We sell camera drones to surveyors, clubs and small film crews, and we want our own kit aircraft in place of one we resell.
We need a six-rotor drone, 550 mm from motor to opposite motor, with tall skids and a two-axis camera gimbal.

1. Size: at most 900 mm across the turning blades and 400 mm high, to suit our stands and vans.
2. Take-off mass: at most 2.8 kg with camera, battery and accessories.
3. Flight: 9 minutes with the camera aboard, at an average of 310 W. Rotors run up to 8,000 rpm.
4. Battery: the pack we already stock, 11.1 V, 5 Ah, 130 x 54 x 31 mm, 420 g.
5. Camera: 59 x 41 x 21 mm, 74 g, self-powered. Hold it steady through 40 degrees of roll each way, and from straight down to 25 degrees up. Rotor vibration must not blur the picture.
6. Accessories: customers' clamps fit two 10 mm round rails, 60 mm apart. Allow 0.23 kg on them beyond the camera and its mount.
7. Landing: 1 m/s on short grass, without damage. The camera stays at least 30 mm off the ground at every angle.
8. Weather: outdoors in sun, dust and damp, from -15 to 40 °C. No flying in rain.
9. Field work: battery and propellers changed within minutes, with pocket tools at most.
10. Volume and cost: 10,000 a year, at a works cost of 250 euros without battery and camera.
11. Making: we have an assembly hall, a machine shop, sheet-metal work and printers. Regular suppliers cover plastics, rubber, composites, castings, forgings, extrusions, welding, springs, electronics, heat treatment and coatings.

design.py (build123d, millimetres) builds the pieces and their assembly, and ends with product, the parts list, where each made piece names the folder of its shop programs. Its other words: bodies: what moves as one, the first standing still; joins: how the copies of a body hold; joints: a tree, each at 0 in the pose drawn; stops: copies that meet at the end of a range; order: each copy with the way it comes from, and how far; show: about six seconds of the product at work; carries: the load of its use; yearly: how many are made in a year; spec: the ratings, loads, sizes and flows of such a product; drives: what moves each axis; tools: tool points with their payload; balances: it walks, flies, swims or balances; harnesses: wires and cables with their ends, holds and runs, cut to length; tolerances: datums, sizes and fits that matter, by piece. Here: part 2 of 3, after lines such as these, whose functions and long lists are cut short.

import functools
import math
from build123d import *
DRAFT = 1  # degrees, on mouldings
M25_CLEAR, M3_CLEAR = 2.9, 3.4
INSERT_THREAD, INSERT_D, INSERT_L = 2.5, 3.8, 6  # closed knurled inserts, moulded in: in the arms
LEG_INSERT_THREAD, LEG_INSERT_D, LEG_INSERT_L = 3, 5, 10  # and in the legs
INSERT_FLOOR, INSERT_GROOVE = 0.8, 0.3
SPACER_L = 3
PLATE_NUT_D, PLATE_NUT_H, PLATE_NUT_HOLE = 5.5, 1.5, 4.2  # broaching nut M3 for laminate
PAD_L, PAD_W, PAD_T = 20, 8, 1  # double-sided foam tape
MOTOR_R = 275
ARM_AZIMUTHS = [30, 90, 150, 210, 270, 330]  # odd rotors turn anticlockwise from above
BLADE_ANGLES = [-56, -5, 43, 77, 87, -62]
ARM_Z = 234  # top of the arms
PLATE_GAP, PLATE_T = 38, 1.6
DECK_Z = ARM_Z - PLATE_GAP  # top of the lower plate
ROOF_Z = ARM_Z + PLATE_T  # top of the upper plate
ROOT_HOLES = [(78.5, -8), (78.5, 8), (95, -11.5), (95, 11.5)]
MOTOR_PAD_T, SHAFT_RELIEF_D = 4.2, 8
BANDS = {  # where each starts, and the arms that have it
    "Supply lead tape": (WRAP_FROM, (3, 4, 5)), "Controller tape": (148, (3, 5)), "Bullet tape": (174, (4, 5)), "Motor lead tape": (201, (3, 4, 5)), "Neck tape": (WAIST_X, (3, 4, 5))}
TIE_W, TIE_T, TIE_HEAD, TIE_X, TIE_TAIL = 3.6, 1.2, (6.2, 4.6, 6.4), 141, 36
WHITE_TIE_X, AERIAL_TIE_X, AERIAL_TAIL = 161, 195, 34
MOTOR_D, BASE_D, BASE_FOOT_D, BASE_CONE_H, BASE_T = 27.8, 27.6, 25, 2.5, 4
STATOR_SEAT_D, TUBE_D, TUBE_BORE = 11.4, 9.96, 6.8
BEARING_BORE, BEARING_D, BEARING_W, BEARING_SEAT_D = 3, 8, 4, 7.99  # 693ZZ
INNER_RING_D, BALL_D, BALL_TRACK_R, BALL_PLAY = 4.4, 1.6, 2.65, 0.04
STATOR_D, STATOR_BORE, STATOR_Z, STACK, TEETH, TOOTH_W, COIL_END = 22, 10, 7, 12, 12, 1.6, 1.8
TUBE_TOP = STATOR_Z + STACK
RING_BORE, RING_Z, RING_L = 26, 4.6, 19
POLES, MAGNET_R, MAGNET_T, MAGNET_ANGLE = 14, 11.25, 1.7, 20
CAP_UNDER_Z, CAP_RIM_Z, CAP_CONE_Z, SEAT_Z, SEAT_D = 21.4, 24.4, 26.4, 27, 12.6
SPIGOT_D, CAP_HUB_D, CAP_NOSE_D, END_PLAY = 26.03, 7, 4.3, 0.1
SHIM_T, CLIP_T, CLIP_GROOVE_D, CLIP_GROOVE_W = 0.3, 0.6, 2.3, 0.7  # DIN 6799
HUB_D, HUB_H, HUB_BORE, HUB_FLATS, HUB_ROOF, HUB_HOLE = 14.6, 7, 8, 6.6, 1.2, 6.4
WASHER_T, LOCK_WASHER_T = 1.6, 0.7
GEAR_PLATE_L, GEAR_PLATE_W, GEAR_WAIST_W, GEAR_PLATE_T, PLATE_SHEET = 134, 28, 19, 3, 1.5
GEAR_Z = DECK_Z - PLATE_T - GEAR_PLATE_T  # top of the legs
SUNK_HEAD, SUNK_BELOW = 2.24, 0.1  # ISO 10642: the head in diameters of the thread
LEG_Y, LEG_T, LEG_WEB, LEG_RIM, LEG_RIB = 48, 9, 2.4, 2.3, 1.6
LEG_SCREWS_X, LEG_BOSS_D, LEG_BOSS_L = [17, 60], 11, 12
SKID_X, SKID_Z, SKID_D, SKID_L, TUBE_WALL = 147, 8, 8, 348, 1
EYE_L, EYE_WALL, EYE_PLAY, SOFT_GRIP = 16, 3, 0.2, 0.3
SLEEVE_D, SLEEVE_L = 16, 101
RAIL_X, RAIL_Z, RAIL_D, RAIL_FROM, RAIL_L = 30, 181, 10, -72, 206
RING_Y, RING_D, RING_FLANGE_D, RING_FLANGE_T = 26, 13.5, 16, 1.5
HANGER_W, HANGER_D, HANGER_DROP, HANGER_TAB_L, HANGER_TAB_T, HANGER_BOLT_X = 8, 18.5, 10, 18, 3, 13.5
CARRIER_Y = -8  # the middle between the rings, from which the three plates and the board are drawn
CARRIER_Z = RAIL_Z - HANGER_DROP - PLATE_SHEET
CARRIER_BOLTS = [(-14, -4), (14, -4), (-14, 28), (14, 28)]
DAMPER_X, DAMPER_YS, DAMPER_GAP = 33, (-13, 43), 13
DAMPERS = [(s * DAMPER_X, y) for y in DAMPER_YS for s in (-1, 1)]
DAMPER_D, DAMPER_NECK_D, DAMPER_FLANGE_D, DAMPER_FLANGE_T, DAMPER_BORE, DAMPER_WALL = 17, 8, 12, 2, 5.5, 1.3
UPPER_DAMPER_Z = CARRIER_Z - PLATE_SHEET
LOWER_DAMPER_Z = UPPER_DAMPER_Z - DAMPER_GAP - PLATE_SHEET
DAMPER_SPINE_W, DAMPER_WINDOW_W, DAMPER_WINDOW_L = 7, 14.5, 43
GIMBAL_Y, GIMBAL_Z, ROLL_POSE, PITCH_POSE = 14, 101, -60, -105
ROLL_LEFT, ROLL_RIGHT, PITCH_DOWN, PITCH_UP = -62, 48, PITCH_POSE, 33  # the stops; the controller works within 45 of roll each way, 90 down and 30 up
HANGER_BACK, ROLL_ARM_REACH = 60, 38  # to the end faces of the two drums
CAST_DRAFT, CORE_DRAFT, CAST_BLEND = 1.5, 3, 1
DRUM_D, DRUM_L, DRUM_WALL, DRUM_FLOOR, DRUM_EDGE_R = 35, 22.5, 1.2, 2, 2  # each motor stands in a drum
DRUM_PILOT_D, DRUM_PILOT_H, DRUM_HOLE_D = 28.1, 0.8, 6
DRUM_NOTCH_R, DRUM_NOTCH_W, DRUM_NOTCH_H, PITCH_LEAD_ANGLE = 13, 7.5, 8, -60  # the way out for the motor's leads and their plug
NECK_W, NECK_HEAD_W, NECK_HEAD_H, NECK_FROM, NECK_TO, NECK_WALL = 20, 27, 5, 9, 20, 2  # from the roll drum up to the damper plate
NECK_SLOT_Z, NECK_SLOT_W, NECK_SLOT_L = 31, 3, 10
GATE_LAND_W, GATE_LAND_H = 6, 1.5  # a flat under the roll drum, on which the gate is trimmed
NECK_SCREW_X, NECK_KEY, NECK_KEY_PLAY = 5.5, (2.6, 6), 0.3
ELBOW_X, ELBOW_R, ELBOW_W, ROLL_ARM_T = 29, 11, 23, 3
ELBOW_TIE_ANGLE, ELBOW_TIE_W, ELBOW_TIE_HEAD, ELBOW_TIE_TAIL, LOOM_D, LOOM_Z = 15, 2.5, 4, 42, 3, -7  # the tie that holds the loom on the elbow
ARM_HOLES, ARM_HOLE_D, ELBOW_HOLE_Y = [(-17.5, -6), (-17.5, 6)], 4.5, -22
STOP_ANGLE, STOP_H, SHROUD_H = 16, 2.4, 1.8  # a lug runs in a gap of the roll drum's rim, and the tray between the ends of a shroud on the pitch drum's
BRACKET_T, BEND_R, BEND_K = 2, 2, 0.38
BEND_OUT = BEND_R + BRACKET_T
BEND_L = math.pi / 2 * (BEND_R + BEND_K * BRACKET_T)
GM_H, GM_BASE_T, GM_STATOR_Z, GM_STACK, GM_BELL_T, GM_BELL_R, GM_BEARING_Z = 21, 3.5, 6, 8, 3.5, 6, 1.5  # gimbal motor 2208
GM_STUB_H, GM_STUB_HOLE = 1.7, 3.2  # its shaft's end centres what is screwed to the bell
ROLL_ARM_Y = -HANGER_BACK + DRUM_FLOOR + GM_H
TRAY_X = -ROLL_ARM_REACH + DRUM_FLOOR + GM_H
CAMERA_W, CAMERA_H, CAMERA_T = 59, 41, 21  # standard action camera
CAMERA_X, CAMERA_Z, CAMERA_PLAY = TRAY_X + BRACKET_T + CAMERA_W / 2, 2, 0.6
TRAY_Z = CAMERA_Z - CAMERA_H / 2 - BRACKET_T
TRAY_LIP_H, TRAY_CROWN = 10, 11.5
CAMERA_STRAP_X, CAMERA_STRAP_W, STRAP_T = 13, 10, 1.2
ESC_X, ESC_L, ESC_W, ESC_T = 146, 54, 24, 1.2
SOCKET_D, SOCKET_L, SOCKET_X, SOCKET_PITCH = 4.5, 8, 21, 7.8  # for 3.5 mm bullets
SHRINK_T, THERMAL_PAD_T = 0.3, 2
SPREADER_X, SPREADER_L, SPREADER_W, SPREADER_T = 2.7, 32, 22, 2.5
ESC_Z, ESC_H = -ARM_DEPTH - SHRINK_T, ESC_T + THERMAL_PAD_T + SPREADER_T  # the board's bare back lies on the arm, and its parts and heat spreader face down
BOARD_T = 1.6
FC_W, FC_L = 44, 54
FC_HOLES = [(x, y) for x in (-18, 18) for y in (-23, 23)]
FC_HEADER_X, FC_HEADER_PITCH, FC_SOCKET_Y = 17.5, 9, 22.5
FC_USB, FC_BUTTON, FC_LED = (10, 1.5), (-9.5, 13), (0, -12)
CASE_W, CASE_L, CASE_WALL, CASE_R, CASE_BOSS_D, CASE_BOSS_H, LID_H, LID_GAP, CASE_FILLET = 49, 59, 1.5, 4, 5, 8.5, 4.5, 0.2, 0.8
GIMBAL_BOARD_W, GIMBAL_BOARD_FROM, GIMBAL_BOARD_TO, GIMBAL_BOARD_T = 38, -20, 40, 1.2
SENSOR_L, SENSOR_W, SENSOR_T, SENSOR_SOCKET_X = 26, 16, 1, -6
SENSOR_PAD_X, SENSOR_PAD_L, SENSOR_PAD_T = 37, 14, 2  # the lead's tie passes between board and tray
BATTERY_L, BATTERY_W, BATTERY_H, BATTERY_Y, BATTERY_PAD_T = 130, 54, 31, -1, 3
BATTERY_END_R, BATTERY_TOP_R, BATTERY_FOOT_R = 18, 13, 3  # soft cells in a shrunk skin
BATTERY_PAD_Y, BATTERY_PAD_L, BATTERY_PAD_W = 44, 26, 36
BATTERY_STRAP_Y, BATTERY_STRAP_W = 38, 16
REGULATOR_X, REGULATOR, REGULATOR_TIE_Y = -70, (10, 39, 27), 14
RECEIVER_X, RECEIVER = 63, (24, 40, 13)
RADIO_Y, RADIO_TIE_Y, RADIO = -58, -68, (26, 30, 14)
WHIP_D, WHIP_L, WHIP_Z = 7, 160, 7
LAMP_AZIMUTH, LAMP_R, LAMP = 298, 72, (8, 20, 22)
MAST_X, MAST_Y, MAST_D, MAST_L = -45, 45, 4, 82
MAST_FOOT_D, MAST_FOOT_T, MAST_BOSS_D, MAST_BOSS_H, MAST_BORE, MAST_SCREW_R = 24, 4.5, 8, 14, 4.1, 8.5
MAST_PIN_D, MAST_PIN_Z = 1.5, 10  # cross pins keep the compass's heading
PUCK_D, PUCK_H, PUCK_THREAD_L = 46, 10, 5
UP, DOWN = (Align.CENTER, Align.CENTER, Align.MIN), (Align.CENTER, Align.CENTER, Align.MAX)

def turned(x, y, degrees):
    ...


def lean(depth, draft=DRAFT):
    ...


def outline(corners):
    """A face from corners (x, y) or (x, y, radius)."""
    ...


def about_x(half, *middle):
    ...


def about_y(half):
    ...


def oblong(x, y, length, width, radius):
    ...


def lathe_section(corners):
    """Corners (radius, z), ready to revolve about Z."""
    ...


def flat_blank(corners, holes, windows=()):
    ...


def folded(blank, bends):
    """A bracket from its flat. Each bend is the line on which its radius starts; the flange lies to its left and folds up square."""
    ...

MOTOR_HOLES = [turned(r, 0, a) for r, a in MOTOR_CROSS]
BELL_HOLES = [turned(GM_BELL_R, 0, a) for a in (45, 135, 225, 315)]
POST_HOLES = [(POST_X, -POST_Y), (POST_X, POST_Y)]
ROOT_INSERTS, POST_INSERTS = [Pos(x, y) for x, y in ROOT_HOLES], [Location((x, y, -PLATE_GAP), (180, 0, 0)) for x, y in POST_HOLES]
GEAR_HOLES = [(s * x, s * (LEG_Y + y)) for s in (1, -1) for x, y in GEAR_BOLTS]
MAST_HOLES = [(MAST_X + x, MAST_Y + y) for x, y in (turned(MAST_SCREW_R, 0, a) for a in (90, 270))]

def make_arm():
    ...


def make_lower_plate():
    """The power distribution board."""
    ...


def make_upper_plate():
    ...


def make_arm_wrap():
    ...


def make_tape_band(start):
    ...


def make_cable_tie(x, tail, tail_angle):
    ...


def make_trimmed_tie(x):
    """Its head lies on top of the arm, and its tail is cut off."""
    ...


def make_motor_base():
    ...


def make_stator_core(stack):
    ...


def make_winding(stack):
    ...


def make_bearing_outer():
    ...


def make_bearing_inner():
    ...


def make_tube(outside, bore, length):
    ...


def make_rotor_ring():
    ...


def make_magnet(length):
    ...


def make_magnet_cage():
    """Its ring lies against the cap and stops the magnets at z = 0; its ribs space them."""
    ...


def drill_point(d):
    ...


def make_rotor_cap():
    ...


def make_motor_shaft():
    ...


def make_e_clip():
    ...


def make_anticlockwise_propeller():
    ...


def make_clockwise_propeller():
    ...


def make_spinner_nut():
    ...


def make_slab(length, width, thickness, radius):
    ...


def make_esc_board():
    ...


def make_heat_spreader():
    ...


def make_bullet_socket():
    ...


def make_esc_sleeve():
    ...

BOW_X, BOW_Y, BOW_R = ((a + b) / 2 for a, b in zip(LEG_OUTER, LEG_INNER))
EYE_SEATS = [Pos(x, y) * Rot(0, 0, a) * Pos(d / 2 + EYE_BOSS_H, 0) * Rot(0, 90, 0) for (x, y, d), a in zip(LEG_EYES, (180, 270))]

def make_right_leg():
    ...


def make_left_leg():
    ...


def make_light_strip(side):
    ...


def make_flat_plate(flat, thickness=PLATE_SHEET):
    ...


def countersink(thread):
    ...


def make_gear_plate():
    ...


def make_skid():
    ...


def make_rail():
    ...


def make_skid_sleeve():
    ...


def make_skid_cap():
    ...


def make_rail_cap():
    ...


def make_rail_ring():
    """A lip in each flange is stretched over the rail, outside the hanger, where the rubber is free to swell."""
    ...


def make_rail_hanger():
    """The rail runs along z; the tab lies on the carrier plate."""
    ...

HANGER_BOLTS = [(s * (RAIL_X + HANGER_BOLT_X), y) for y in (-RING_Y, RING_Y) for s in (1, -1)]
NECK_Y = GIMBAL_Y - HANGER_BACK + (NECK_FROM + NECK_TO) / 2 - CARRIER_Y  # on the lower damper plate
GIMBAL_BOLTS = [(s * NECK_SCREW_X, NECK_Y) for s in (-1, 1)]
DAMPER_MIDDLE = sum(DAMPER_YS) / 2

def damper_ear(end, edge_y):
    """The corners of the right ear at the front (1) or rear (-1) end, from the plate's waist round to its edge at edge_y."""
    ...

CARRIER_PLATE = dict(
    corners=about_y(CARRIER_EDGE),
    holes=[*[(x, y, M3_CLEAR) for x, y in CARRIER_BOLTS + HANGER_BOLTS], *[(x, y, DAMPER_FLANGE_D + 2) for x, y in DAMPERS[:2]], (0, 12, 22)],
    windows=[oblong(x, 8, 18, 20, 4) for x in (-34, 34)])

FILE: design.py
UPPER_DAMPER_PLATE = dict(
    corners=about_y([*damper_ear(-1, -10), *damper_ear(1, 40)]),
    holes=[*[(x, y, DAMPER_NECK_D) for x, y in DAMPERS], *[(x, y, M3_CLEAR) for x, y in CARRIER_BOLTS], (0, 12, 22)])
LOWER_DAMPER_PLATE = dict(
    corners=about_y([(NECK_HEAD_W / 2, NECK_Y - (NECK_TO - NECK_FROM) / 2, 3), *damper_ear(-1, -12), *damper_ear(1, 41.5)]),
    holes=[*[(x, y, DAMPER_NECK_D) for x, y in DAMPERS], *[(x, y, M3_CLEAR) for x, y in GIMBAL_BOLTS]],
    windows=[*[oblong(s * (DAMPER_SPINE_W + DAMPER_WINDOW_W) / 2, DAMPER_MIDDLE, DAMPER_WINDOW_W, DAMPER_WINDOW_L, 5) for s in (-1, 1)],
             oblong(0, NECK_Y, *(size + NECK_KEY_PLAY for size in NECK_KEY), 1.1)])


def make_carrier_plate():
    return make_flat_plate(CARRIER_PLATE)


def make_upper_damper_plate():
    return make_flat_plate(UPPER_DAMPER_PLATE)


def make_lower_damper_plate():
    return make_flat_plate(LOWER_DAMPER_PLATE)


def damper_hollow():
    with BuildPart() as hollow:
        Sphere(DAMPER_D / 2 - DAMPER_WALL)
        Box(DAMPER_D, DAMPER_D, DAMPER_GAP - 2 * DAMPER_WALL, mode=Mode.INTERSECT)
    return hollow.part


def make_damper_ball():
    """A hollow bulb of 40 Shore A silicone, 1 N/mm: on four of them the gimbal bounces at 21 Hz, a quarter of the rotors' speed in hover."""
    seat, neck = DAMPER_GAP / 2, DAMPER_GAP / 2 + PLATE_SHEET
    with BuildPart() as ball:
        with BuildSketch(Plane.XZ) as half:
            with BuildLine():
                Polyline((DAMPER_D / 2, 0), (DAMPER_BORE / 2, 0), (DAMPER_BORE / 2, neck + DAMPER_FLANGE_T), (DAMPER_FLANGE_D / 2, neck + DAMPER_FLANGE_T),
                         (DAMPER_FLANGE_D / 2, neck), (DAMPER_NECK_D / 2, neck), (DAMPER_NECK_D / 2, seat), (DAMPER_NECK_D / 2 + 1.5, seat))
                TangentArc((DAMPER_D / 2, 0), (DAMPER_NECK_D / 2 + 1.5, seat), tangent=(0, 1))
            make_face()
            fillet(half.vertices().group_by(Axis.Y)[-1].sort_by(Axis.X)[-1], 0.8)
            mirror(about=Plane.XZ)
        revolve(axis=Axis.Z)
        add(damper_hollow(), mode=Mode.SUBTRACT)
    return ball.part


DRUM_R, DRUM_MOUTH_R = DRUM_D / 2, DRUM_D / 2 - DRUM_WALL
NECK_TOP = LOWER_DAMPER_Z - GIMBAL_Z
NECK_SEAT = Pos(0, NECK_TOP, (NECK_FROM + NECK_TO) / 2) * Rot(-90, 0, 0)
ROLL_DRUM = Rot(0, 0, -90)  # in the hanger; a drum's end face lies on z = 0, and its notch toward -x
PITCH_DRUM = Pos(-ROLL_ARM_REACH, 0, 0) * Rot(PITCH_LEAD_ANGLE + 180, 0, 0) * Rot(0, 90, 0)  # in the roll arm
ROLL_HUB = Pos(0, ROLL_ARM_Y, 0) * Rot(-90, 0, 0)  # its face on the roll motor's bell


def drum_blank(draft):
    foot = DRUM_R - lean(NECK_TO, draft)
    with BuildPart() as blank:
        revolve(lathe_section([(0, 0), (foot, 0, DRUM_EDGE_R), (DRUM_R, NECK_TO), (DRUM_R - lean(DRUM_L - NECK_TO, 2 * draft), DRUM_L), (0, DRUM_L)]))
    return blank.part


def drum_room():
    """The motor's room, with a recess that centres its base."""
    ledge, pilot = DRUM_FLOOR + DRUM_PILOT_H, DRUM_PILOT_D / 2
    foot = DRUM_MOUTH_R - lean(DRUM_L - ledge, CORE_DRAFT)
    with BuildPart() as room:
        revolve(lathe_section([(0, DRUM_FLOOR), (pilot, DRUM_FLOOR), (pilot + 0.2, ledge), (foot, ledge, 0.8), (DRUM_MOUTH_R, DRUM_L), (0, DRUM_L)]))
    return room.part


def drum_openings():
    with BuildPart() as openings:
        with BuildSketch():
            Circle(DRUM_HOLE_D / 2)
            with Locations(*MOTOR_HOLES):
                Circle(M3_CLEAR / 2 + 0.1)
        extrude(amount=DRUM_FLOOR, taper=CORE_DRAFT)
        extrude(outline(oblong(-DRUM_R, 0, 2 * (DRUM_R - DRUM_NOTCH_R), DRUM_NOTCH_W, 1.5)), DRUM_NOTCH_H, taper=CORE_DRAFT)
    return openings.part


def rim_sector(inside, outside, z0, z1, start, end):
    with BuildPart() as sector:
        revolve(Rot(0, 0, start) * lathe_section([(inside, z0), (outside, z0), (outside, z1), (inside, z1)]), revolution_arc=end - start)
    return sector.part


def neck_hollow():
    """The neck is a channel, open to the front, with a slot in its web for two cable ties."""
    low, high, web = DRUM_R + 1, NECK_TOP - NECK_HEAD_H, NECK_FROM + NECK_WALL
    with BuildPart() as hollow:
        extrude(Plane.XY.offset(NECK_TO) * outline(oblong(0, (low + high) / 2, NECK_W - 2 * NECK_WALL + 0.6, high - low, 2)), web - NECK_TO, taper=CORE_DRAFT)
        fillet(hollow.edges().group_by(Axis.Z)[0], 0.8)
        extrude(Plane.XY.offset(web) * outline(oblong(0, NECK_SLOT_Z, NECK_SLOT_W, NECK_SLOT_L, 1.4)), -NECK_WALL, taper=CORE_DRAFT)
    return hollow.part


def make_gimbal_hanger(drilled=True):
    """The roll motor's drum, along z, and its neck, along y."""
    half, head = NECK_W / 2, NECK_HEAD_W / 2
    neck = about_y([(half + 5, 7), (half, 16, 12), (half, NECK_TOP - 12, 14), (head, NECK_TOP - NECK_HEAD_H, 5), (head, NECK_TOP + 1)])
    with BuildPart() as hanger:
        extrude(Plane.XY.offset(NECK_TO) * outline(neck), NECK_FROM - NECK_TO, taper=CAST_DRAFT)
        fillet(hanger.edges().group_by(Axis.Z)[0].filter_by(Axis.X, reverse=True), 1.5)
        split(bisect_by=Plane(NECK_SEAT), keep=Keep.BOTTOM)
        extrude(NECK_SEAT * outline(oblong(0, 0, *NECK_KEY, 1)), PLATE_SHEET - 0.1, taper=5)  # locates it in the damper plate
        add(drum_blank(DRAFT))
        with Locations((0, DRUM_WALL / 2 - DRUM_R - 0.1, NECK_TO)):
            Box(GATE_LAND_W, DRUM_WALL, GATE_LAND_H, align=DOWN)
        add([drum_room(), neck_hollow()], mode=Mode.SUBTRACT)
        add(ROLL_DRUM * drum_openings(), mode=Mode.SUBTRACT)
        add(rim_sector(DRUM_MOUTH_R - 1, DRUM_R + 1, NECK_TO, DRUM_L, 180 + ROLL_LEFT - STOP_ANGLE / 2, 180 + ROLL_RIGHT + STOP_ANGLE / 2), mode=Mode.SUBTRACT)
        if drilled:
            with Locations(NECK_SEAT), GridLocations(2 * NECK_SCREW_X, 0, 2, 1):
                Cylinder(3 / 2, NECK_HEAD_H + 2, align=DOWN, mode=Mode.SUBTRACT)
    return hanger.part


def pitch_shroud():
    """The part of the pitch drum's rim that the tray never sweeps."""
    rim = Plane.YZ.offset(DRUM_L - ROLL_ARM_REACH)
    with BuildPart() as shroud:
        with BuildSketch(rim):
            Circle(DRUM_R)
            Circle(DRUM_MOUTH_R, mode=Mode.SUBTRACT)
            for angle in (PITCH_DOWN, (PITCH_DOWN + PITCH_UP) / 2, PITCH_UP):
                Rectangle(CAMERA_T, DRUM_D, rotation=angle, align=(Align.CENTER, Align.MAX), mode=Mode.SUBTRACT)
        extrude(amount=SHROUD_H, taper=CORE_DRAFT)
    return shroud.part


ARM_BELL_SEATS = [ROLL_HUB * Pos(x, y, ROLL_ARM_T - lean(abs(y), CORE_DRAFT)) for x, y in BELL_HOLES]
ARM_HOLE_SEATS = [*[Pos(x, ROLL_ARM_Y, z) * Rot(90, 0, 0) for x, z in ARM_HOLES], Pos(-ELBOW_X, ELBOW_HOLE_Y, 0) * Rot(0, -90, 0)]


def make_roll_arm(drilled=True):
    """A hub on the roll motor's bell, a curved band and the pitch motor's drum, round the point where the axes cross. The die parts on z = 0."""
    front, inner, buried = ROLL_ARM_Y + ROLL_ARM_T, ROLL_ARM_T - ELBOW_X, -DRUM_R / 2
    band = [(DRUM_R + 1, ROLL_ARM_Y + 0.2), (DRUM_R + 1, front), (inner, front, ELBOW_R - ROLL_ARM_T), (inner, buried), (-ELBOW_X, buried), (-ELBOW_X, ROLL_ARM_Y + 0.2, ELBOW_R)]
    with BuildPart() as arm:
        extrude(outline(band), DRUM_R + 1, taper=CORE_DRAFT)
        mirror(about=Plane.XY)
        with BuildSketch(Plane.XZ):  # the band narrows from the hub to the elbow
            Circle(DRUM_R)
            add(outline(about_x([turned(DRUM_R - 0.01, 0, 108), (-ELBOW_X + 7, ELBOW_W / 2, 20), (-ELBOW_X - 1, ELBOW_W / 2)])))
        extrude(amount=HANGER_BACK, mode=Mode.INTERSECT)
        with Locations(ROLL_HUB):
            Cylinder(DRUM_R, ROLL_ARM_T / 2, align=UP)
            add(rim_sector(DRUM_MOUTH_R - 1.3, DRUM_R, -STOP_H, 0, -STOP_ANGLE / 2, STOP_ANGLE / 2))
        with Locations(PITCH_DRUM):
            add(drum_blank(0))
        fillet([edge for edge in arm.edges().filter_by_position(Axis.X, -ELBOW_X, inner) if -DRUM_R - 0.1 < edge.center().Y < buried and edge.length < DRUM_R], CAST_BLEND)
        with Locations(PITCH_DRUM):
            add(drum_room(), mode=Mode.SUBTRACT)
            add(drum_openings(), mode=Mode.SUBTRACT)
        add(pitch_shroud())
        if drilled:
            with Locations(ROLL_HUB):
                Hole(GM_STUB_HOLE / 2, ROLL_ARM_T)
            with Locations(*[seat * Pos(0, 0, 0.2) for seat in ARM_BELL_SEATS]):
                CounterSinkHole(M25_CLEAR / 2, countersink(2.5) / 2 + 0.2, ROLL_ARM_T + 1, 90)
            with Locations(*ARM_HOLE_SEATS):
                Hole(ARM_HOLE_D / 2, ROLL_ARM_T + 1)
    return arm.part


TRAY_BEND, LIP_BEND = TRAY_X + BEND_OUT, CAMERA_X + CAMERA_W / 2 + CAMERA_PLAY - BEND_R
TRAY_END = TRAY_BEND - BEND_L + TRAY_Z + BEND_OUT  # the pitch axis, in the flat
CAMERA_TRAY = dict(corners=about_x([(TRAY_END - TRAY_CROWN, -CAMERA_T / 2, CAMERA_T / 2 - 0.1), (LIP_BEND + BEND_L + TRAY_LIP_H - BEND_OUT, -CAMERA_T / 2, 3)]), holes=[])
CAMERA_TRAY_BENDS = [((LIP_BEND, CAMERA_T / 2), (LIP_BEND, -CAMERA_T / 2)), ((TRAY_BEND, -CAMERA_T / 2), (TRAY_BEND, CAMERA_T / 2))]
TRAY_HUB = Pos(TRAY_X + BRACKET_T, 0, -TRAY_Z) * Rot(0, 90, 0)
TRAY_BELL_SEATS = [TRAY_HUB * Pos(x, y) for x, y in BELL_HOLES]


def make_camera_tray():
    """A cradle as wide as the camera is thick, so that the strap centres it."""
    with BuildPart() as tray:
        add(folded(flat_blank(**CAMERA_TRAY), CAMERA_TRAY_BENDS))
        with Locations(TRAY_HUB):
            Hole(GM_STUB_HOLE / 2, BRACKET_T)
        with Locations(*TRAY_BELL_SEATS):
            CounterSinkHole(M25_CLEAR / 2, countersink(2.5) / 2, BRACKET_T, 90)
    return tray.part


def make_gimbal_motor_base():
    top, seat, bore = GM_STATOR_Z + GM_STACK, BEARING_D / 2, TUBE_BORE / 2
    with BuildPart() as base:
        revolve(lathe_section([
            (seat, 0), (MOTOR_D / 2, 0, 0.6), (MOTOR_D / 2, GM_BASE_T), (STATOR_SEAT_D / 2, GM_BASE_T), (STATOR_SEAT_D / 2, GM_STATOR_Z), (STATOR_BORE / 2, GM_STATOR_Z),
            (STATOR_BORE / 2, top), (seat, top), (seat, top - BEARING_W), (bore, top - BEARING_W), (bore, GM_BEARING_Z + BEARING_W), (seat, GM_BEARING_Z + BEARING_W)]))
        with Locations(*MOTOR_HOLES):
            Cylinder(3 / 2, GM_BASE_T, align=UP, mode=Mode.SUBTRACT)
    return base.part


def make_gimbal_motor_bell():
    top, under, skirt = GM_STATOR_Z + GM_STACK, GM_H - GM_BELL_T, GM_BASE_T + 0.5
    with BuildPart() as bell:
        revolve(lathe_section([
            (0, 0.7), (CAP_NOSE_D / 2, 0.7), (CAP_NOSE_D / 2, GM_BEARING_Z), (BEARING_BORE / 2, GM_BEARING_Z), (BEARING_BORE / 2, top), (CAP_NOSE_D / 2, top), (CAP_HUB_D / 2, under),
            (RING_BORE / 2 - 0.1, under), (RING_BORE / 2 - 0.1, skirt), (MOTOR_D / 2, skirt), (MOTOR_D / 2, GM_H, 1.2),
            (BEARING_BORE / 2, GM_H), (BEARING_BORE / 2, GM_H + GM_STUB_H - 0.4), (BEARING_BORE / 2 - 0.4, GM_H + GM_STUB_H), (0, GM_H + GM_STUB_H)]))
        with Locations((0, 0, GM_STATOR_Z)):
            with PolarLocations(0, POLES):
                add(make_magnet(GM_STACK))
        with Locations(*[(x, y, under) for x, y in BELL_HOLES]):
            Cylinder(2.5 / 2, GM_BELL_T, align=UP, mode=Mode.SUBTRACT)
    return bell.part


LENS_X, LENS_Z, LENS_D, LENS_L = -15, 6.5, 22, 7


def make_camera():
    front = Plane.XZ.offset(-CAMERA_T / 2)
    with BuildPart() as camera:
        Box(CAMERA_W, CAMERA_T, CAMERA_H)
        fillet(camera.edges(), 2.5)
        with Locations(front * Pos(LENS_X, LENS_Z)):
            Cylinder(LENS_D / 2, LENS_L, align=DOWN)
            with Locations((0, 0, -LENS_L)):
                Cone(LENS_D / 2 - 2, 4, 2, align=UP, mode=Mode.SUBTRACT)
        with Locations(front * Pos(20.5, -10)):  # mode button
            Cylinder(5.5, 0.8, align=DOWN)
        with Locations(front * Pos(20.5, 7)):  # display
            Box(11, 15, 0.8, mode=Mode.SUBTRACT)
        with Locations((20.5, 0, CAMERA_H / 2)):  # shutter button
            Cylinder(5.5, 0.8, align=UP)
    return camera.part


def make_strap(corners, width):
    """A closed hook-and-loop strap round a section; it lies along z."""
    with BuildPart() as strap:
        with BuildSketch():
            add(outline(corners))
            offset(amount=STRAP_T)
            add(outline(corners), mode=Mode.SUBTRACT)
        extrude(amount=width)
    return strap.part


def make_camera_strap():
    return make_strap(about_y([(CAMERA_T / 2, TRAY_Z), (CAMERA_T / 2, CAMERA_Z + CAMERA_H / 2, 2.5)]), CAMERA_STRAP_W)


def make_battery_strap():
    return make_strap(about_y([(BATTERY_W / 2, -PLATE_T), (BATTERY_W / 2, BATTERY_PAD_T + BATTERY_H, BATTERY_TOP_R)]), BATTERY_STRAP_W)


ELBOW_TIE = Pos(ELBOW_R - ELBOW_X, ROLL_ARM_Y + 0.2 + ELBOW_R, 0) * Rot(0, 0, 180 + ELBOW_TIE_ANGLE)  # on the elbow's axis
LOOM_R = ELBOW_R - lean(-LOOM_Z, CORE_DRAFT) + LOOM_D / 2


def make_elbow_tie():
    edge, thinning, inside, over = ELBOW_W / 2, lean(ELBOW_W / 2, CORE_DRAFT), ELBOW_R - ROLL_ARM_T, LOOM_R + LOOM_D / 2
    loop = [(inside, 0), (inside + thinning, -edge), (ELBOW_R - thinning, -edge), (over + 0.1, LOOM_Z - 0.5, LOOM_D / 2), (ELBOW_R - thinning, edge), (inside + thinning, edge)]
    with BuildPart() as tie:
        add(Plane.XZ.offset(-ELBOW_TIE_W / 2) * make_strap(loop, ELBOW_TIE_W))
        with Locations((over + ELBOW_TIE_HEAD / 2 + 0.2, 0, LOOM_Z)):
            Box(ELBOW_TIE_HEAD, ELBOW_TIE_HEAD, ELBOW_TIE_HEAD)
            with Locations(Rot(0, 0, -45) * Rot(0, 80, 0)):
                Box(STRAP_T, ELBOW_TIE_W, ELBOW_TIE_TAIL, align=UP)
    return tie.part


def make_deck_tie(unit):
    """Round a cased unit and the web between two slots of the lower plate."""
    return make_strap(about_y([(unit[0] / 2, -PLATE_T), (unit[0] / 2, PAD_T + unit[2], 1.5)]), TIE_W)


def make_gimbal_board():
    with BuildPart() as board:
        corners = about_y([(GIMBAL_BOARD_W / 2, GIMBAL_BOARD_FROM, 2), (GIMBAL_BOARD_W / 2, GIMBAL_BOARD_TO, 2)])
        extrude(flat_blank(corners, [(x, y, M3_CLEAR) for x, y in CARRIER_BOLTS]), GIMBAL_BOARD_T)
    return board.part


def make_sensor_board():
    return make_slab(SENSOR_L, SENSOR_W, SENSOR_T, 1.5)


# ---------------------------------------------------------------- flight controller and equipment
def make_flight_board():
    with BuildPart() as board:
        extrude(flat_blank(oblong(0, 0, FC_W, FC_L, 2), [(x, y, 2.5) for x, y in FC_HOLES]), BOARD_T)
    return board.part


def case_shell(height):
    """A drafted cup, its floor on z = 0 and its rim at full size."""
    rim = Plane.XY.offset(height)
    with BuildPart() as cup:
        extrude(rim * outline(oblong(0, 0, CASE_W, CASE_L, CASE_R)), -height, taper=DRAFT)
        fillet(cup.edges().group_by(Axis.Z)[0], CASE_FILLET + CASE_WALL)
        extrude(rim * outline(oblong(0, 0, CASE_W - 2 * CASE_WALL, CASE_L - 2 * CASE_WALL, CASE_R - CASE_WALL)), CASE_WALL - height, taper=DRAFT, mode=Mode.SUBTRACT)
        fillet(cup.faces().filter_by(Plane.XY).sort_by(Axis.Z)[1].edges(), CASE_FILLET)
    return cup.part


def boss_feet(cup):
    return [edge for wire in cup.faces().filter_by(Plane.XY).sort_by(Axis.Z)[1].inner_wires() for edge in wire.edges()]


CASE_H = CASE_BOSS_H + BOARD_T - LID_GAP


def make_controller_case():
    with BuildPart() as case:
        add(case_shell(CASE_H))
        with Locations(*[(x, y, CASE_BOSS_H) for x, y in FC_HOLES]):
            Cone(CASE_BOSS_D / 2 + lean(CASE_BOSS_H), CASE_BOSS_D / 2, CASE_BOSS_H - 1, align=DOWN)
            fillet(boss_feet(case), CASE_FILLET)
            Cone(1.65 / 2, 1.85 / 2, CASE_BOSS_H - 1, align=DOWN, mode=Mode.SUBTRACT)
    return case.part


def make_controller_lid():
    """Drawn open side up."""
    with BuildPart() as lid:
        add(case_shell(LID_H))
        with Locations(*[(x, y, LID_H) for x, y in FC_HOLES]):
            Cone(CASE_BOSS_D / 2 + lean(LID_H), CASE_BOSS_D / 2, LID_H - 1, align=DOWN)
            fillet(boss_feet(lid), CASE_FILLET)
            Cone(2.4 / 2, 2.4 / 2 + lean(LID_H), LID_H, align=DOWN, mode=Mode.SUBTRACT)
        with BuildSketch():
            with GridLocations(2 * FC_HEADER_X, 0, 2, 1):  # latching plugs
                RectangleRounded(7.4, 36, 1)
            with GridLocations(0, 2 * FC_SOCKET_Y, 1, 2):
                RectangleRounded(22.6, 7.4, 1)
            with Locations((-FC_USB[0], FC_USB[1])):  # micro USB socket
                RectangleRounded(4.4, 9.4, 1)
            with Locations(*[(-x, y) for x, y in (FC_LED, FC_BUTTON)]):  # lamp and boot button, and air for the barometer
                Circle(1.25)
        extrude(amount=CASE_WALL, mode=Mode.SUBTRACT)
    return lid.part


def make_mast_socket():
    with BuildPart() as socket:
        revolve(lathe_section([
            (0, 0), (MAST_FOOT_D / 2, 0), (MAST_FOOT_D / 2, MAST_FOOT_T - 0.5), (MAST_FOOT_D / 2 - 0.5, MAST_FOOT_T), (MAST_BOSS_D / 2, MAST_FOOT_T, 0.4), (MAST_BOSS_D / 2, MAST_BOSS_H - 0.5),
            (MAST_BOSS_D / 2 - 0.5, MAST_BOSS_H), (MAST_BORE / 2 + 0.3, MAST_BOSS_H), (MAST_BORE / 2, MAST_BOSS_H - 0.3), (MAST_BORE / 2, MAST_FOOT_T),
            (0, MAST_FOOT_T - drill_point(MAST_BORE))]))
        with PolarLocations(MAST_SCREW_R, 2, 90):
            Cylinder(M3_CLEAR / 2, MAST_FOOT_T, align=UP, mode=Mode.SUBTRACT)
        with Locations((0, 0, MAST_PIN_Z)):
            Cylinder(MAST_PIN_D / 2, MAST_BOSS_D + 1, rotation=(0, 90, 0), mode=Mode.SUBTRACT)
    return socket.part


MAST_PIN_ZS = (MAST_PIN_Z - MAST_FOOT_T, MAST_L - MAST_PIN_Z + MAST_FOOT_T)
PUCK_HOLES = [(0, MAST_SCREW_R), (0, -MAST_SCREW_R)]


def make_mast():
    with BuildPart() as mast:
        Cylinder(MAST_D / 2, MAST_L, align=UP)
        with Locations(*[(0, 0, z) for z in MAST_PIN_ZS]):
            Cylinder(MAST_PIN_D / 2, MAST_D + 1, rotation=(0, 90, 0), mode=Mode.SUBTRACT)
    return mast.part


def make_battery_pad():
    return make_slab(BATTERY_PAD_W, BATTERY_PAD_L, BATTERY_PAD_T, 5)


def make_battery():
    with BuildPart() as pack:
        with BuildSketch():
            RectangleRounded(BATTERY_W, BATTERY_L, BATTERY_END_R)
        extrude(amount=BATTERY_H)
        fillet(pack.edges().group_by(Axis.Z)[-1], BATTERY_TOP_R)
        fillet(pack.edges().group_by(Axis.Z)[0], BATTERY_FOOT_R)
    return pack.part


def make_gps_puck():
    with BuildPart() as puck:
        revolve(lathe_section([(0, 0), (PUCK_D / 2, 0, 2), (PUCK_D / 2, PUCK_H - 2, 3), (PUCK_D / 4, PUCK_H, 30), (0, PUCK_H)]))
        with Locations(*PUCK_HOLES):
            Cylinder(3 / 2, PUCK_THREAD_L, align=UP, mode=Mode.SUBTRACT)
    return puck.part


def make_cased_unit(size, radius=1.5):
    with BuildPart() as unit:
        Box(*size, align=UP)
        fillet(unit.edges(), radius)
    return unit.part


def make_receiver():
    with BuildPart() as receiver:
        add(make_cased_unit(RECEIVER))
        with Locations((0, RECEIVER[1] / 2, RECEIVER[2] / 2)):  # bay of the servo plugs
            Box(18, 12, 8.4, mode=Mode.SUBTRACT)
    return receiver.part


def make_radio():
    with BuildPart() as radio:
        add(make_cased_unit(RADIO))
        with Locations(Plane.XZ.offset(RADIO[1] / 2) * Pos(0, WHIP_Z)):  # SMA socket
            Cylinder(6.35 / 2, 6, align=UP)
        with Locations((0, RADIO[1] / 2 - 5, RADIO[2])):  # JST GH socket
            Box(6.6, 4.6, 6, mode=Mode.SUBTRACT)
    return radio.part


def make_whip():
    with BuildPart() as whip:
        revolve(lathe_section([(0, 5), (6.35 / 2, 5), (6.35 / 2, 0), (4.2, 0), (4.2, 9), (WHIP_D / 2, 11), (WHIP_D / 2, WHIP_L, 2.5), (0, WHIP_L)]))
    return whip.part


def make_status_lamp():
    with BuildPart() as lamp:
        add(make_cased_unit(LAMP))
        with Locations(Plane.YZ.offset(LAMP[0] / 2) * Pos(0, LAMP[2] / 2)):
            Cone(6, 4.5, 2, align=UP)
    return lamp.part


# ---------------------------------------------------------------- fasteners
def make_cap_screw(d, length):
    head, key = {2.5: (4.5, 2), 3: (5.5, 2.5)}[d]  # ISO 4762
    with BuildPart() as screw:
        revolve(lathe_section([(0, -length), (0.38 * d, -length), (d / 2, 0.12 * d - length), (d / 2, 0), (head / 2, 0), (head / 2, 0.9 * d), (head / 2 - 0.08 * d, d), (0, d)]))
        with BuildSketch(Plane.XY.offset(d)):
            RegularPolygon(key / 2, 6, major_radius=False)
        extrude(amount=-0.55 * d, mode=Mode.SUBTRACT)
    return screw.part


def make_button_screw(length):
    d, head, high, key = 3, 5.7, 1.65, 2  # ISO 7380 M3
    with BuildPart() as screw:
        revolve(lathe_section([(0, -length), (0.38 * d, -length), (d / 2, 0.12 * d - length), (d / 2, 0), (head / 2, 0), (head / 2, 0.35 * high, 0.6), (0.22 * head, high), (0, high)]))
        with BuildSketch(Plane.XY.offset(high)):
            RegularPolygon(key / 2, 6, major_radius=False)
        extrude(amount=-0.6 * high, mode=Mode.SUBTRACT)
    return screw.part


def make_sunk_screw(d, length):
    head, key = SUNK_HEAD * d, {2.5: 1.5, 3: 2}[d]  # ISO 10642
    with BuildPart() as screw:
        revolve(lathe_section([(0, -length), (0.4 * d, -length), (d / 2, 0.1 * d - length), (d / 2, (d - head) / 2), (head / 2, 0), (0, 0)]))
        with BuildSketch():
            RegularPolygon(key / 2, 6, major_radius=False)
        extrude(amount=-0.44 * d, mode=Mode.SUBTRACT)
    return screw.part


def insert_body(d, length):
    """The nylon fills the two grooves, which bear the pull. The knurl on the three lands, which bears the torque, isn't drawn"""
    with BuildPart() as body:
        with BuildSketch(Plane.XZ):
            Rectangle(d / 2, length, align=(Align.MIN, Align.MAX))
            with Locations((d / 2, -0.3 * length), (d / 2, -0.7 * length)):
                Rectangle(2 * INSERT_GROOVE, 0.2 * length, mode=Mode.SUBTRACT)
        revolve(axis=Axis.Z)
    return body.part

def make_insert(thread, d, length):
    with BuildPart() as insert:
        add(insert_body(d, length))
        Cylinder(thread / 2, length - INSERT_FLOOR, align=DOWN, mode=Mode.SUBTRACT)
    return insert.part


def make_broaching_nut():
    """The body stands on z = 0; the shank's teeth cut their way into the hole."""
    with BuildPart() as nut:
        Cylinder(PLATE_NUT_D / 2, PLATE_NUT_H, align=UP)
        Cylinder(PLATE_NUT_HOLE / 2 + 0.02, PLATE_T - 0.1, align=DOWN)  # 4.7 over the teeth, which aren't drawn
        Hole(3 / 2)
    return nut.part


def make_tapping_screw(length):
    with BuildPart() as screw:  # ST 2.2
        revolve(lathe_section([(0, -length), (0.2, -length), (1.1, 1.8 - length), (1.1, 0), (2.1, 0), (2.1, 1.1), (1.4, 1.8), (0, 1.8)]))
        with BuildSketch(Plane.XY.offset(1.8)):
            Rectangle(2.2, 0.5)
            Rectangle(0.5, 2.2)
        extrude(amount=-1, mode=Mode.SUBTRACT)
    return screw.part


def make_lock_nut():
    with BuildPart() as nut:  # ISO 10511 M3
        with BuildSketch():
            RegularPolygon(5.5 / 2, 6, major_radius=False)
        extrude(amount=2.4)
        with Locations((0, 0, 2.4)):
            Cone(2.6, 2.2, 1.6, align=UP)
        Cylinder(3 / 2, 4, align=UP, mode=Mode.SUBTRACT)
    return nut.part


# ---------------------------------------------------------------- places
FLIP = Rot(180, 0, 0)
ALONG_Y = Rot(-90, 0, 0)
ARMS = [Rot(0, 0, a) * Pos(0, 0, ARM_Z) for a in ARM_AZIMUTHS]
RED_ARMS, BLACK_ARMS = (0, 1, 5), (2, 3, 4)
WHITE_WRAPPED, RED_WRAPPED = (0, 2), (3, 4, 5)
MOTORS = [arm * Pos(MOTOR_R, 0, 0) for arm in ARMS]
ROTORS = [Pos(motor.position) * Rot(0, 0, angle) for motor, angle in zip(MOTORS, BLADE_ANGLES)]
ESCS = [arm * Pos(ESC_X, 0, ESC_Z) * FLIP for arm in ARMS]
LEGS = [Pos(0, y, 0) * Rot(0, 0, a) * Rot(90, 0, 0) for y in (LEG_Y, -LEG_Y) for a in (0, 180)]
LEG_SCREWS = [(s * x, y) for y in (LEG_Y, -LEG_Y) for s in (1, -1) for x in LEG_SCREWS_X]
CARRIER = Pos(0, CARRIER_Y, 0)
RAIL_RINGS = [CARRIER * Pos(s * RAIL_X, y, RAIL_Z) * Rot(0, 0, 90 - 90 * s) * Rot(90, 0, 0) for y in (-RING_Y, RING_Y) for s in (1, -1)]
GIMBAL = Pos(0, GIMBAL_Y, GIMBAL_Z)
ROLLED = GIMBAL * Rot(0, ROLL_POSE, 0)
PITCHED = ROLLED * Rot(PITCH_POSE, 0, 0)
HANGER_AT = GIMBAL * Plane((0, -HANGER_BACK, 0), x_dir=(-1, 0, 0), z_dir=(0, 1, 0)).location
TRAY_AT = PITCHED * Pos(0, 0, TRAY_Z)
GM_BASES = [drum * Pos(0, 0, DRUM_FLOOR) for drum in (HANGER_AT * ROLL_DRUM, ROLLED * PITCH_DRUM)]
GM_BELLS = [ROLLED * ROLL_HUB * Pos(0, 0, -GM_H), TRAY_AT * TRAY_HUB * Pos(0, 0, -BRACKET_T - GM_H)]
BELL_SEATS = [*[ROLLED * seat for seat in ARM_BELL_SEATS], *[TRAY_AT * seat for seat in TRAY_BELL_SEATS]]
GM_BEARING_ZS = (GM_BEARING_Z, GM_STATOR_Z + GM_STACK - BEARING_W)
SENSOR_PAD_AT = TRAY_AT * Pos(SENSOR_PAD_X, 0, 0) * FLIP
SENSOR_AT = SENSOR_PAD_AT * Pos(0, 0, SENSOR_PAD_T)
CASE_AT = Pos(0, 0, DECK_Z + PAD_T)
LID_TOP = CASE_BOSS_H + BOARD_T + LID_H
GIMBAL_BOARD_Z = CARRIER_Z + PLATE_SHEET + SPACER_L
MAST_TOP = ROOF_Z + 2 * MAST_FOOT_T + MAST_L
LAMP_AT = Rot(0, 0, LAMP_AZIMUTH) * Pos(LAMP_R, 0, DECK_Z)
FOAM_TAPES = [Pos(0, -18, DECK_Z), Pos(0, 18, DECK_Z), Pos(REGULATOR_X, 0, DECK_Z) * Rot(0, 0, 90), Pos(RECEIVER_X + 5, 0, DECK_Z) * Rot(0, 0, 90), Pos(0, RADIO_Y, DECK_Z) * Rot(0, 0, 90),
              LAMP_AT * Rot(0, 0, 90)]

if __name__ == "__main__":
    arm, wrap, right_leg, left_leg, sleeve = make_arm(), make_arm_wrap(), make_right_leg(), make_left_leg(), make_skid_sleeve()
    bands = {name: [ARMS[k] * band for k in arms] for name, (start, arms) in BANDS.items() for band in [make_tape_band(start)]}
    tie, red_tie, regulator_tie = make_cable_tie(TIE_X, TIE_TAIL, 0), make_trimmed_tie(TIE_X), make_deck_tie(REGULATOR)
    base, core, winding = make_motor_base(), make_stator_core(STACK), make_winding(STACK)
    outer, inner = make_bearing_outer(), make_bearing_inner()
    ring, magnet, cage, cap, shaft = make_rotor_ring(), make_magnet(STACK), make_magnet_cage(), make_rotor_cap(), make_motor_shaft()
    shim, clip, washer, spinner = make_tube(INNER_RING_D, BEARING_BORE + 0.05, SHIM_T), make_e_clip(), make_tube(12, 6.4, WASHER_T), make_spinner_nut()
    left, right = make_anticlockwise_propeller(), make_clockwise_propeller()
    esc, socket, spreader, shrink = make_esc_board(), make_bullet_socket(), make_heat_spreader(), make_esc_sleeve()
    thermal_pad, foam_tape = make_slab(SPREADER_L, SPREADER_W, THERMAL_PAD_T, 2), make_slab(PAD_L, PAD_W, PAD_T, 1)
    gear_plate, skid, rail, skid_cap, rail_cap = make_gear_plate(), make_skid(), make_rail(), make_skid_cap(), make_rail_cap()
    rail_ring, rail_hanger, damper = make_rail_ring(), make_rail_hanger(), make_damper_ball()
    gm_base, gm_core, gm_winding, gm_bell = make_gimbal_motor_base(), make_stator_core(GM_STACK), make_winding(GM_STACK), make_gimbal_motor_bell()
    mast_socket, battery_pad, battery_strap = make_mast_socket(), make_battery_pad(), make_battery_strap()
    insert, leg_insert, plate_nut = make_insert(INSERT_THREAD, INSERT_D, INSERT_L), make_insert(LEG_INSERT_THREAD, LEG_INSERT_D, LEG_INSERT_L), make_broaching_nut()
    leg_screw, mast_pin = make_sunk_screw(3, 10), make_tube(MAST_PIN_D, 0.9, MAST_BOSS_D)
    frame_screw, motor_screw, bolt, nut = make_cap_screw(2.5, 6), make_cap_screw(3, 8), make_cap_screw(3, 12), make_lock_nut()
    base_screw, bell_screw, case_screw, spacer = make_button_screw(5), make_sunk_screw(2.5, 6), make_tapping_screw(13), make_tube(6, 3.2, SPACER_L)
    short_bolt, tube_screw, lock_washer = make_cap_screw(3, 10), make_tapping_screw(6.5), make_tube(10, 6.4, LOCK_WASHER_T)
    assembly = Compound(children=[
        Pos(0, 0, DECK_Z - PLATE_T) * make_lower_plate(),  # Lower plate-1
        Pos(0, 0, ARM_Z) * make_upper_plate(),  # Upper plate-1
        *[ARMS[k] * arm for k in RED_ARMS],  # Red arm
        *[ARMS[k] * arm for k in BLACK_ARMS],  # Black arm
        *[at * seat * insert for at in ARMS for seat in ROOT_INSERTS],  # Insert
        *[at * seat * insert for at in ARMS for seat in POST_INSERTS],  # Insert
        *[Pos(x, y, GEAR_Z) * leg_insert for x, y in LEG_SCREWS],  # Leg insert
        *[at * Pos(x, y, PLATE_T) * frame_screw for at in ARMS for x, y in ROOT_HOLES],  # Frame screw
        *[at * Pos(x, y, -PLATE_GAP - PLATE_T) * FLIP * frame_screw for at in ARMS for x, y in POST_HOLES],  # Frame screw
        *[Pos(x, y, GEAR_Z + GEAR_PLATE_T - SUNK_BELOW) * leg_screw for x, y in LEG_SCREWS],  # Leg screw with thread lock
        *[Pos(x, y, DECK_Z) * plate_nut for x, y in GEAR_HOLES],  # Broaching nut
        *[Pos(x, y, ARM_Z) * FLIP * plate_nut for x, y in MAST_HOLES],  # Broaching nut
        *[Pos(x, y, GEAR_Z) * FLIP * motor_screw for x, y in GEAR_HOLES],  # Gear screw with thread lock
        *[Pos(x, y, ROOF_Z + MAST_FOOT_T) * motor_screw for x, y in MAST_HOLES],  # Mast screw
        *[Pos(x, y, MAST_TOP - MAST_FOOT_T) * FLIP * motor_screw for x, y in MAST_HOLES],  # Mast screw
        *[ARMS[k] * wrap for k in WHITE_WRAPPED],  # White tape wrap
        *[ARMS[k] * wrap for k in RED_WRAPPED],  # Red tape wrap
        *bands["Supply lead tape"],  # Supply lead tape
        *bands["Controller tape"],  # Controller tape
        *bands["Bullet tape"],  # Bullet tape
        *bands["Motor lead tape"],  # Motor lead tape
        *bands["Neck tape"],  # Neck tape
        *[ARMS[k] * tie for k in RED_ARMS],  # Cable tie
        ARMS[BLACK_ARMS[0]] * make_trimmed_tie(WHITE_TIE_X),  # White tie-1
        *[ARMS[k] * red_tie for k in BLACK_ARMS[1:]],  # Red tie
        ARMS[3] * make_cable_tie(AERIAL_TIE_X, AERIAL_TAIL, 100),  # Aerial tie-1
        *[at * base for at in MOTORS],  # Motor base
        *[at * Pos(0, 0, STATOR_Z) * core for at in MOTORS],  # Motor stator
        *[at * Pos(0, 0, STATOR_Z) * winding for at in MOTORS],  # Motor winding
        *[at * Pos(0, 0, z) * outer for at in MOTORS for z in (0, TUBE_TOP - BEARING_W)],  # Bearing outer ring
        *[at * Pos(0, 0, z) * inner for at in ROTORS for z in (0, TUBE_TOP - BEARING_W)],  # Bearing inner ring
        *[at * Pos(x, y, -MOTOR_PAD_T) * FLIP * motor_screw for at in MOTORS for x, y in MOTOR_HOLES],  # Motor screw with thread lock
        *[at * cap for at in ROTORS[0::2]],  # Right-hand rotor cap
        *[at * cap for at in ROTORS[1::2]],  # Left-hand rotor cap
        *[at * Pos(0, 0, RING_Z) * ring for at in ROTORS],  # Rotor ring
        *[at * Pos(0, 0, STATOR_Z) * Rot(0, 0, k * 360 / POLES) * magnet for at in ROTORS for k in range(POLES)],  # Rotor magnet
        *[at * Pos(0, 0, TUBE_TOP) * cage for at in ROTORS],  # Magnet cage
        *[at * shaft for at in ROTORS],  # Motor shaft
        *[at * Pos(0, 0, -SHIM_T) * shim for at in ROTORS],  # Shim
        *[at * Pos(0, 0, -SHIM_T - CLIP_T) * clip for at in ROTORS],  # E-clip
        *[at * Pos(0, 0, SEAT_Z + HUB_H / 2) * left for at in ROTORS[0::2]],  # Anticlockwise propeller
        *[at * Pos(0, 0, SEAT_Z + HUB_H / 2) * right for at in ROTORS[1::2]],  # Clockwise propeller
        *[at * Pos(0, 0, SEAT_Z + HUB_H) * washer for at in ROTORS],  # Hub washer
        *[at * Pos(0, 0, SEAT_Z + HUB_H + WASHER_T) * lock_washer for at in ROTORS],  # Lock washer
        *[at * Pos(0, 0, SEAT_Z + HUB_H + WASHER_T + LOCK_WASHER_T) * spinner for at in ROTORS[0::2]],  # Right-hand spinner nut
        *[at * Pos(0, 0, SEAT_Z + HUB_H + WASHER_T + LOCK_WASHER_T) * spinner for at in ROTORS[1::2]],  # Left-hand spinner nut
        *[at * esc for at in ESCS],  # Speed controller board
        *[at * Pos(SOCKET_X, k * SOCKET_PITCH, ESC_T) * socket for at in ESCS for k in (1, 0, -1)],  # Bullet socket
        *[at * Pos(SPREADER_X, 0, ESC_T) * thermal_pad for at in ESCS],  # Thermal pad
        *[at * Pos(SPREADER_X, 0, ESC_T + THERMAL_PAD_T) * spreader for at in ESCS],  # Heat spreader
        *[at * shrink for at in ESCS],  # Shrink sleeve
        *[Rot(0, 0, a) * Pos(0, LEG_Y, GEAR_Z) * gear_plate for a in (0, 180)],  # Gear plate
        *[at * right_leg for at in LEGS[0::2]],  # Right leg
        *[at * left_leg for at in LEGS[1::2]],  # Left leg
        LEGS[2] * Pos(BOW_X, BOW_Y, LEG_T / 2) * make_light_strip(1),  # Right light strip-1
        LEGS[3] * Pos(BOW_X, BOW_Y, -LEG_T / 2) * make_light_strip(-1),  # Left light strip-1
        *[Pos(s * SKID_X, -SKID_L / 2, SKID_Z) * ALONG_Y * Rot(0, 0, 90 + 90 * s) * skid for s in (1, -1)],  # Skid
        *[Pos(s * SKID_X, LEG_Y + EYE_L / 2, SKID_Z) * ALONG_Y * sleeve for s in (1, -1)],  # Black skid sleeve
        *[Pos(s * SKID_X, -LEG_Y - EYE_L / 2 - SLEEVE_L, SKID_Z) * ALONG_Y * sleeve for s in (1, -1)],  # Red skid sleeve
        *[Pos(s * SKID_X, end * SKID_L / 2, SKID_Z) * Rot(-90 * end, 0, 0) * skid_cap for end in (1, -1) for s in (1, -1)],  # Skid cap
        *[Pos(s * RAIL_X, RAIL_FROM, RAIL_Z) * ALONG_Y * Rot(0, 0, 90) * rail for s in (1, -1)],  # Payload rail
        *[at * EYE_SEATS[0] * tube_screw for at in LEGS],  # Tube screw
        *[at * EYE_SEATS[1] * tube_screw for at in LEGS[2:]],  # Tube screw
        *[Pos(s * RAIL_X, RAIL_FROM + (1 + end) * RAIL_L / 2, RAIL_Z) * Rot(-90 * end, 0, 0) * rail_cap for end in (1, -1) for s in (1, -1)],  # Rail cap
        *[at * rail_ring for at in RAIL_RINGS],  # Rail ring
        *[at * rail_hanger for at in RAIL_RINGS],  # Rail hanger
        Pos(0, CARRIER_Y, CARRIER_Z) * make_carrier_plate(),  # Carrier plate-1
        Pos(0, CARRIER_Y, UPPER_DAMPER_Z) * make_upper_damper_plate(),  # Upper damper plate-1
        Pos(0, CARRIER_Y, LOWER_DAMPER_Z) * make_lower_damper_plate(),  # Lower damper plate-1
        *[CARRIER * Pos(x, y, UPPER_DAMPER_Z - DAMPER_GAP / 2) * damper for x, y in DAMPERS],  # Damper ball
        *[CARRIER * Pos(x, y, CARRIER_Z + PLATE_SHEET) * spacer for x, y in CARRIER_BOLTS],  # Spacer
        *[CARRIER * Pos(x, y, GIMBAL_BOARD_Z + GIMBAL_BOARD_T) * bolt for x, y in CARRIER_BOLTS],  # Bolt
        *[CARRIER * Pos(x, y, CARRIER_Z + PLATE_SHEET + HANGER_TAB_T) * short_bolt for x, y in HANGER_BOLTS],  # Short bolt
        *[CARRIER * Pos(x, y, LOWER_DAMPER_Z + PLATE_SHEET) * motor_screw for x, y in GIMBAL_BOLTS],  # Hanger screw with thread lock
        *[CARRIER * Pos(x, y, UPPER_DAMPER_Z) * FLIP * nut for x, y in CARRIER_BOLTS],  # Lock nut
        *[CARRIER * Pos(x, y, CARRIER_Z) * FLIP * nut for x, y in HANGER_BOLTS],  # Lock nut
        HANGER_AT * make_gimbal_hanger(),  # Gimbal hanger-1
        ROLLED * make_roll_arm(),  # Roll arm-1
        ROLLED * ELBOW_TIE * make_elbow_tie(),  # Loom tie-1
        TRAY_AT * make_camera_tray(),  # Camera tray-1
        *[at * gm_base for at in GM_BASES],  # Gimbal motor base
        *[at * Pos(0, 0, GM_STATOR_Z) * gm_core for at in GM_BASES],  # Gimbal motor stator
        *[at * Pos(0, 0, GM_STATOR_Z) * gm_winding for at in GM_BASES],  # Gimbal motor winding
        *[at * Pos(0, 0, z) * outer for at in GM_BASES for z in GM_BEARING_ZS],  # Gimbal bearing outer ring
        *[at * Pos(0, 0, z) * inner for at in GM_BELLS for z in GM_BEARING_ZS],  # Gimbal bearing inner ring
        *[at * gm_bell for at in GM_BELLS],  # Gimbal motor bell
        *[at * Pos(x, y, -DRUM_FLOOR) * FLIP * base_screw for at in GM_BASES for x, y in MOTOR_HOLES],  # Base screw with thread lock
        *[seat * Pos(0, 0, -SUNK_BELOW) * bell_screw for seat in BELL_SEATS],  # Bell screw with thread lock
        PITCHED * Pos(CAMERA_X, 0, CAMERA_Z) * make_camera(),  # Camera-1
        PITCHED * Plane.YZ.offset(CAMERA_STRAP_X).location * make_camera_strap(),  # Camera strap-1
        SENSOR_PAD_AT * make_slab(SENSOR_PAD_L, SENSOR_PAD_L, SENSOR_PAD_T, 1),  # Sensor pad-1
        SENSOR_AT * make_sensor_board(),  # Sensor board-1
        Pos(0, CARRIER_Y, GIMBAL_BOARD_Z) * make_gimbal_board(),  # Gimbal board-1
        *[at * foam_tape for at in FOAM_TAPES],  # Foam tape
        CASE_AT * make_controller_case(),  # Controller case-1
        CASE_AT * Pos(0, 0, CASE_BOSS_H) * make_flight_board(),  # Flight board-1
        CASE_AT * Pos(0, 0, LID_TOP) * Rot(0, 180, 0) * make_controller_lid(),  # Controller lid-1
        *[CASE_AT * Pos(x, y, LID_TOP) * case_screw for x, y in FC_HOLES],  # Case screw
        Pos(REGULATOR_X, 0, DECK_Z + PAD_T) * make_cased_unit(REGULATOR),  # Regulator-1
        *[Pos(REGULATOR_X, s * REGULATOR_TIE_Y + TIE_W / 2, DECK_Z) * Rot(90, 0, 0) * regulator_tie for s in (-1, 1)],  # Regulator tie
        Pos(RECEIVER_X, 0, DECK_Z + PAD_T) * make_receiver(),  # Receiver-1
        Pos(0, RADIO_Y, DECK_Z + PAD_T) * make_radio(),  # Telemetry radio-1
        Pos(0, RADIO_Y - RADIO[1] / 2 - 1, DECK_Z + PAD_T + WHIP_Z) * Rot(90, 0, 0) * make_whip(),  # Whip aerial-1
        Pos(0, RADIO_TIE_Y + TIE_W / 2, DECK_Z) * Rot(90, 0, 0) * make_deck_tie(RADIO),  # Radio tie-1
        LAMP_AT * Pos(0, 0, PAD_T) * make_status_lamp(),  # Status lamp-1
        Pos(MAST_X, MAST_Y, ROOF_Z) * mast_socket,  # Mast socket-1
        Pos(MAST_X, MAST_Y, MAST_TOP) * FLIP * mast_socket,  # Mast socket-2
        Pos(MAST_X, MAST_Y, ROOF_Z + MAST_FOOT_T) * make_mast(),  # Mast-1
        *[Pos(MAST_X - MAST_BOSS_D / 2, MAST_Y, ROOF_Z + MAST_FOOT_T + z) * Rot(0, 90, 0) * mast_pin for z in MAST_PIN_ZS],  # Mast pin
        Pos(MAST_X, MAST_Y, MAST_TOP) * make_gps_puck(),  # Satellite receiver-1
        *[Pos(0, y, ROOF_Z) * battery_pad for y in (-BATTERY_PAD_Y, BATTERY_PAD_Y)],  # Battery pad
        Pos(0, BATTERY_Y, ROOF_Z + BATTERY_PAD_T) * make_battery(),  # Battery-1
        *[Pos(0, y + BATTERY_STRAP_W / 2, ROOF_Z) * Rot(90, 0, 0) * battery_strap for y in (-BATTERY_STRAP_Y, BATTERY_STRAP_Y)],  # Battery strap
    ])


# ---------------------------------------------------------------- product
def copies(name, *numbers):
    return [f"{name}-{n}" for n in numbers]


def lot(name, count, k=0, after=0):
    """The k-th run of count copies."""
    return copies(name, *range(after + k * count + 1, after + (k + 1) * count + 1))


def spot(at, x, y, z):
    return [round(v, 3) for v in (at * Pos(x, y, z)).position]


def way(at, x, y, z):
    return [round(v, 5) for v in (at * Pos(x, y, z)).position - at.position]


def put(names, direction=None, travel=30, **more):
    step = {"put": [names] if isinstance(names, str) else names, **more}
    return {**step, "from": direction, "travel": travel} if direction else step


def made(folder, material, finish, **more):
    return {"folder": folder, "material": material, "finish": finish, **more}


def bought(name, material, finish, grams, **more):
    return {"bought": name, "material": material, "finish": finish, "grams": grams, **more}


def tapped(d, pitch, holes, z0, z1):
    return [{"male": False, "d": d, "pitch": pitch, "from": [x, y, z0], "to": [x, y, z1]} for x, y in holes]


ABOVE, BELOW, AHEAD, BEHIND = [0, 0, 1], [0, 0, -1], [0, 1, 0], [0, -1, 0]
ARM_NAMES = [f"Red arm-{RED_ARMS.index(k) + 1}" if k in RED_ARMS else f"Black arm-{BLACK_ARMS.index(k) + 1}" for k in range(6)]
LEG_NAMES = [f"{side} leg-{n}" for n in (1, 2) for side in ("Right", "Left")]
CAP_NAMES, NUT_NAMES = ([f"{'Left' if k % 2 else 'Right'}-hand {part}-{k // 2 + 1}" for k in range(6)] for part in ("rotor cap", "spinner nut"))  # clockwise rotors have left-hand threads
BAND_COPIES = {f"{name}-{n}": k for name, (_, arms) in BANDS.items() for n, k in enumerate(arms, 1)}
TIE_NAMES = dict(zip(RED_ARMS + BLACK_ARMS, [*lot("Cable tie", 3), "White tie-1", *lot("Red tie", 2)]))
WRAP_NAMES = {**{k: f"White tape wrap-{n + 1}" for n, k in enumerate(WHITE_WRAPPED)}, **{k: f"Red tape wrap-{n + 1}" for n, k in enumerate(RED_WRAPPED)}}
ROLL_WAY, PITCH_WAY = AHEAD, way(ROLLED, 1, 0, 0)
NYLON, BAR, SHEET, HARD_TUBE, CASTING = "PA6-GF30", "aluminium 6061-T6", "aluminium 5052-H32", "aluminium 7075-T6", "aluminium A380"
STATOR_UNIT = "wound stator 2212 for an outer-rotor brushless motor, 12 slots, 920 KV, 15 A"
GIMBAL_MOTOR = "brushless gimbal motor 2208, 90 KV, 12 V, 0.05 N m"
BEARING = "ball bearing 693ZZ 3 x 8 x 4"
TAPE = "PVC insulating tape 19 mm"

PIECES = {
    "Lower plate": made("lower_plate", "FR4", "black paint"),
    "Upper plate": made("upper_plate", "FR4", "black paint"),
    "Red arm": made("arm", NYLON, "#a01c22 plastic"),
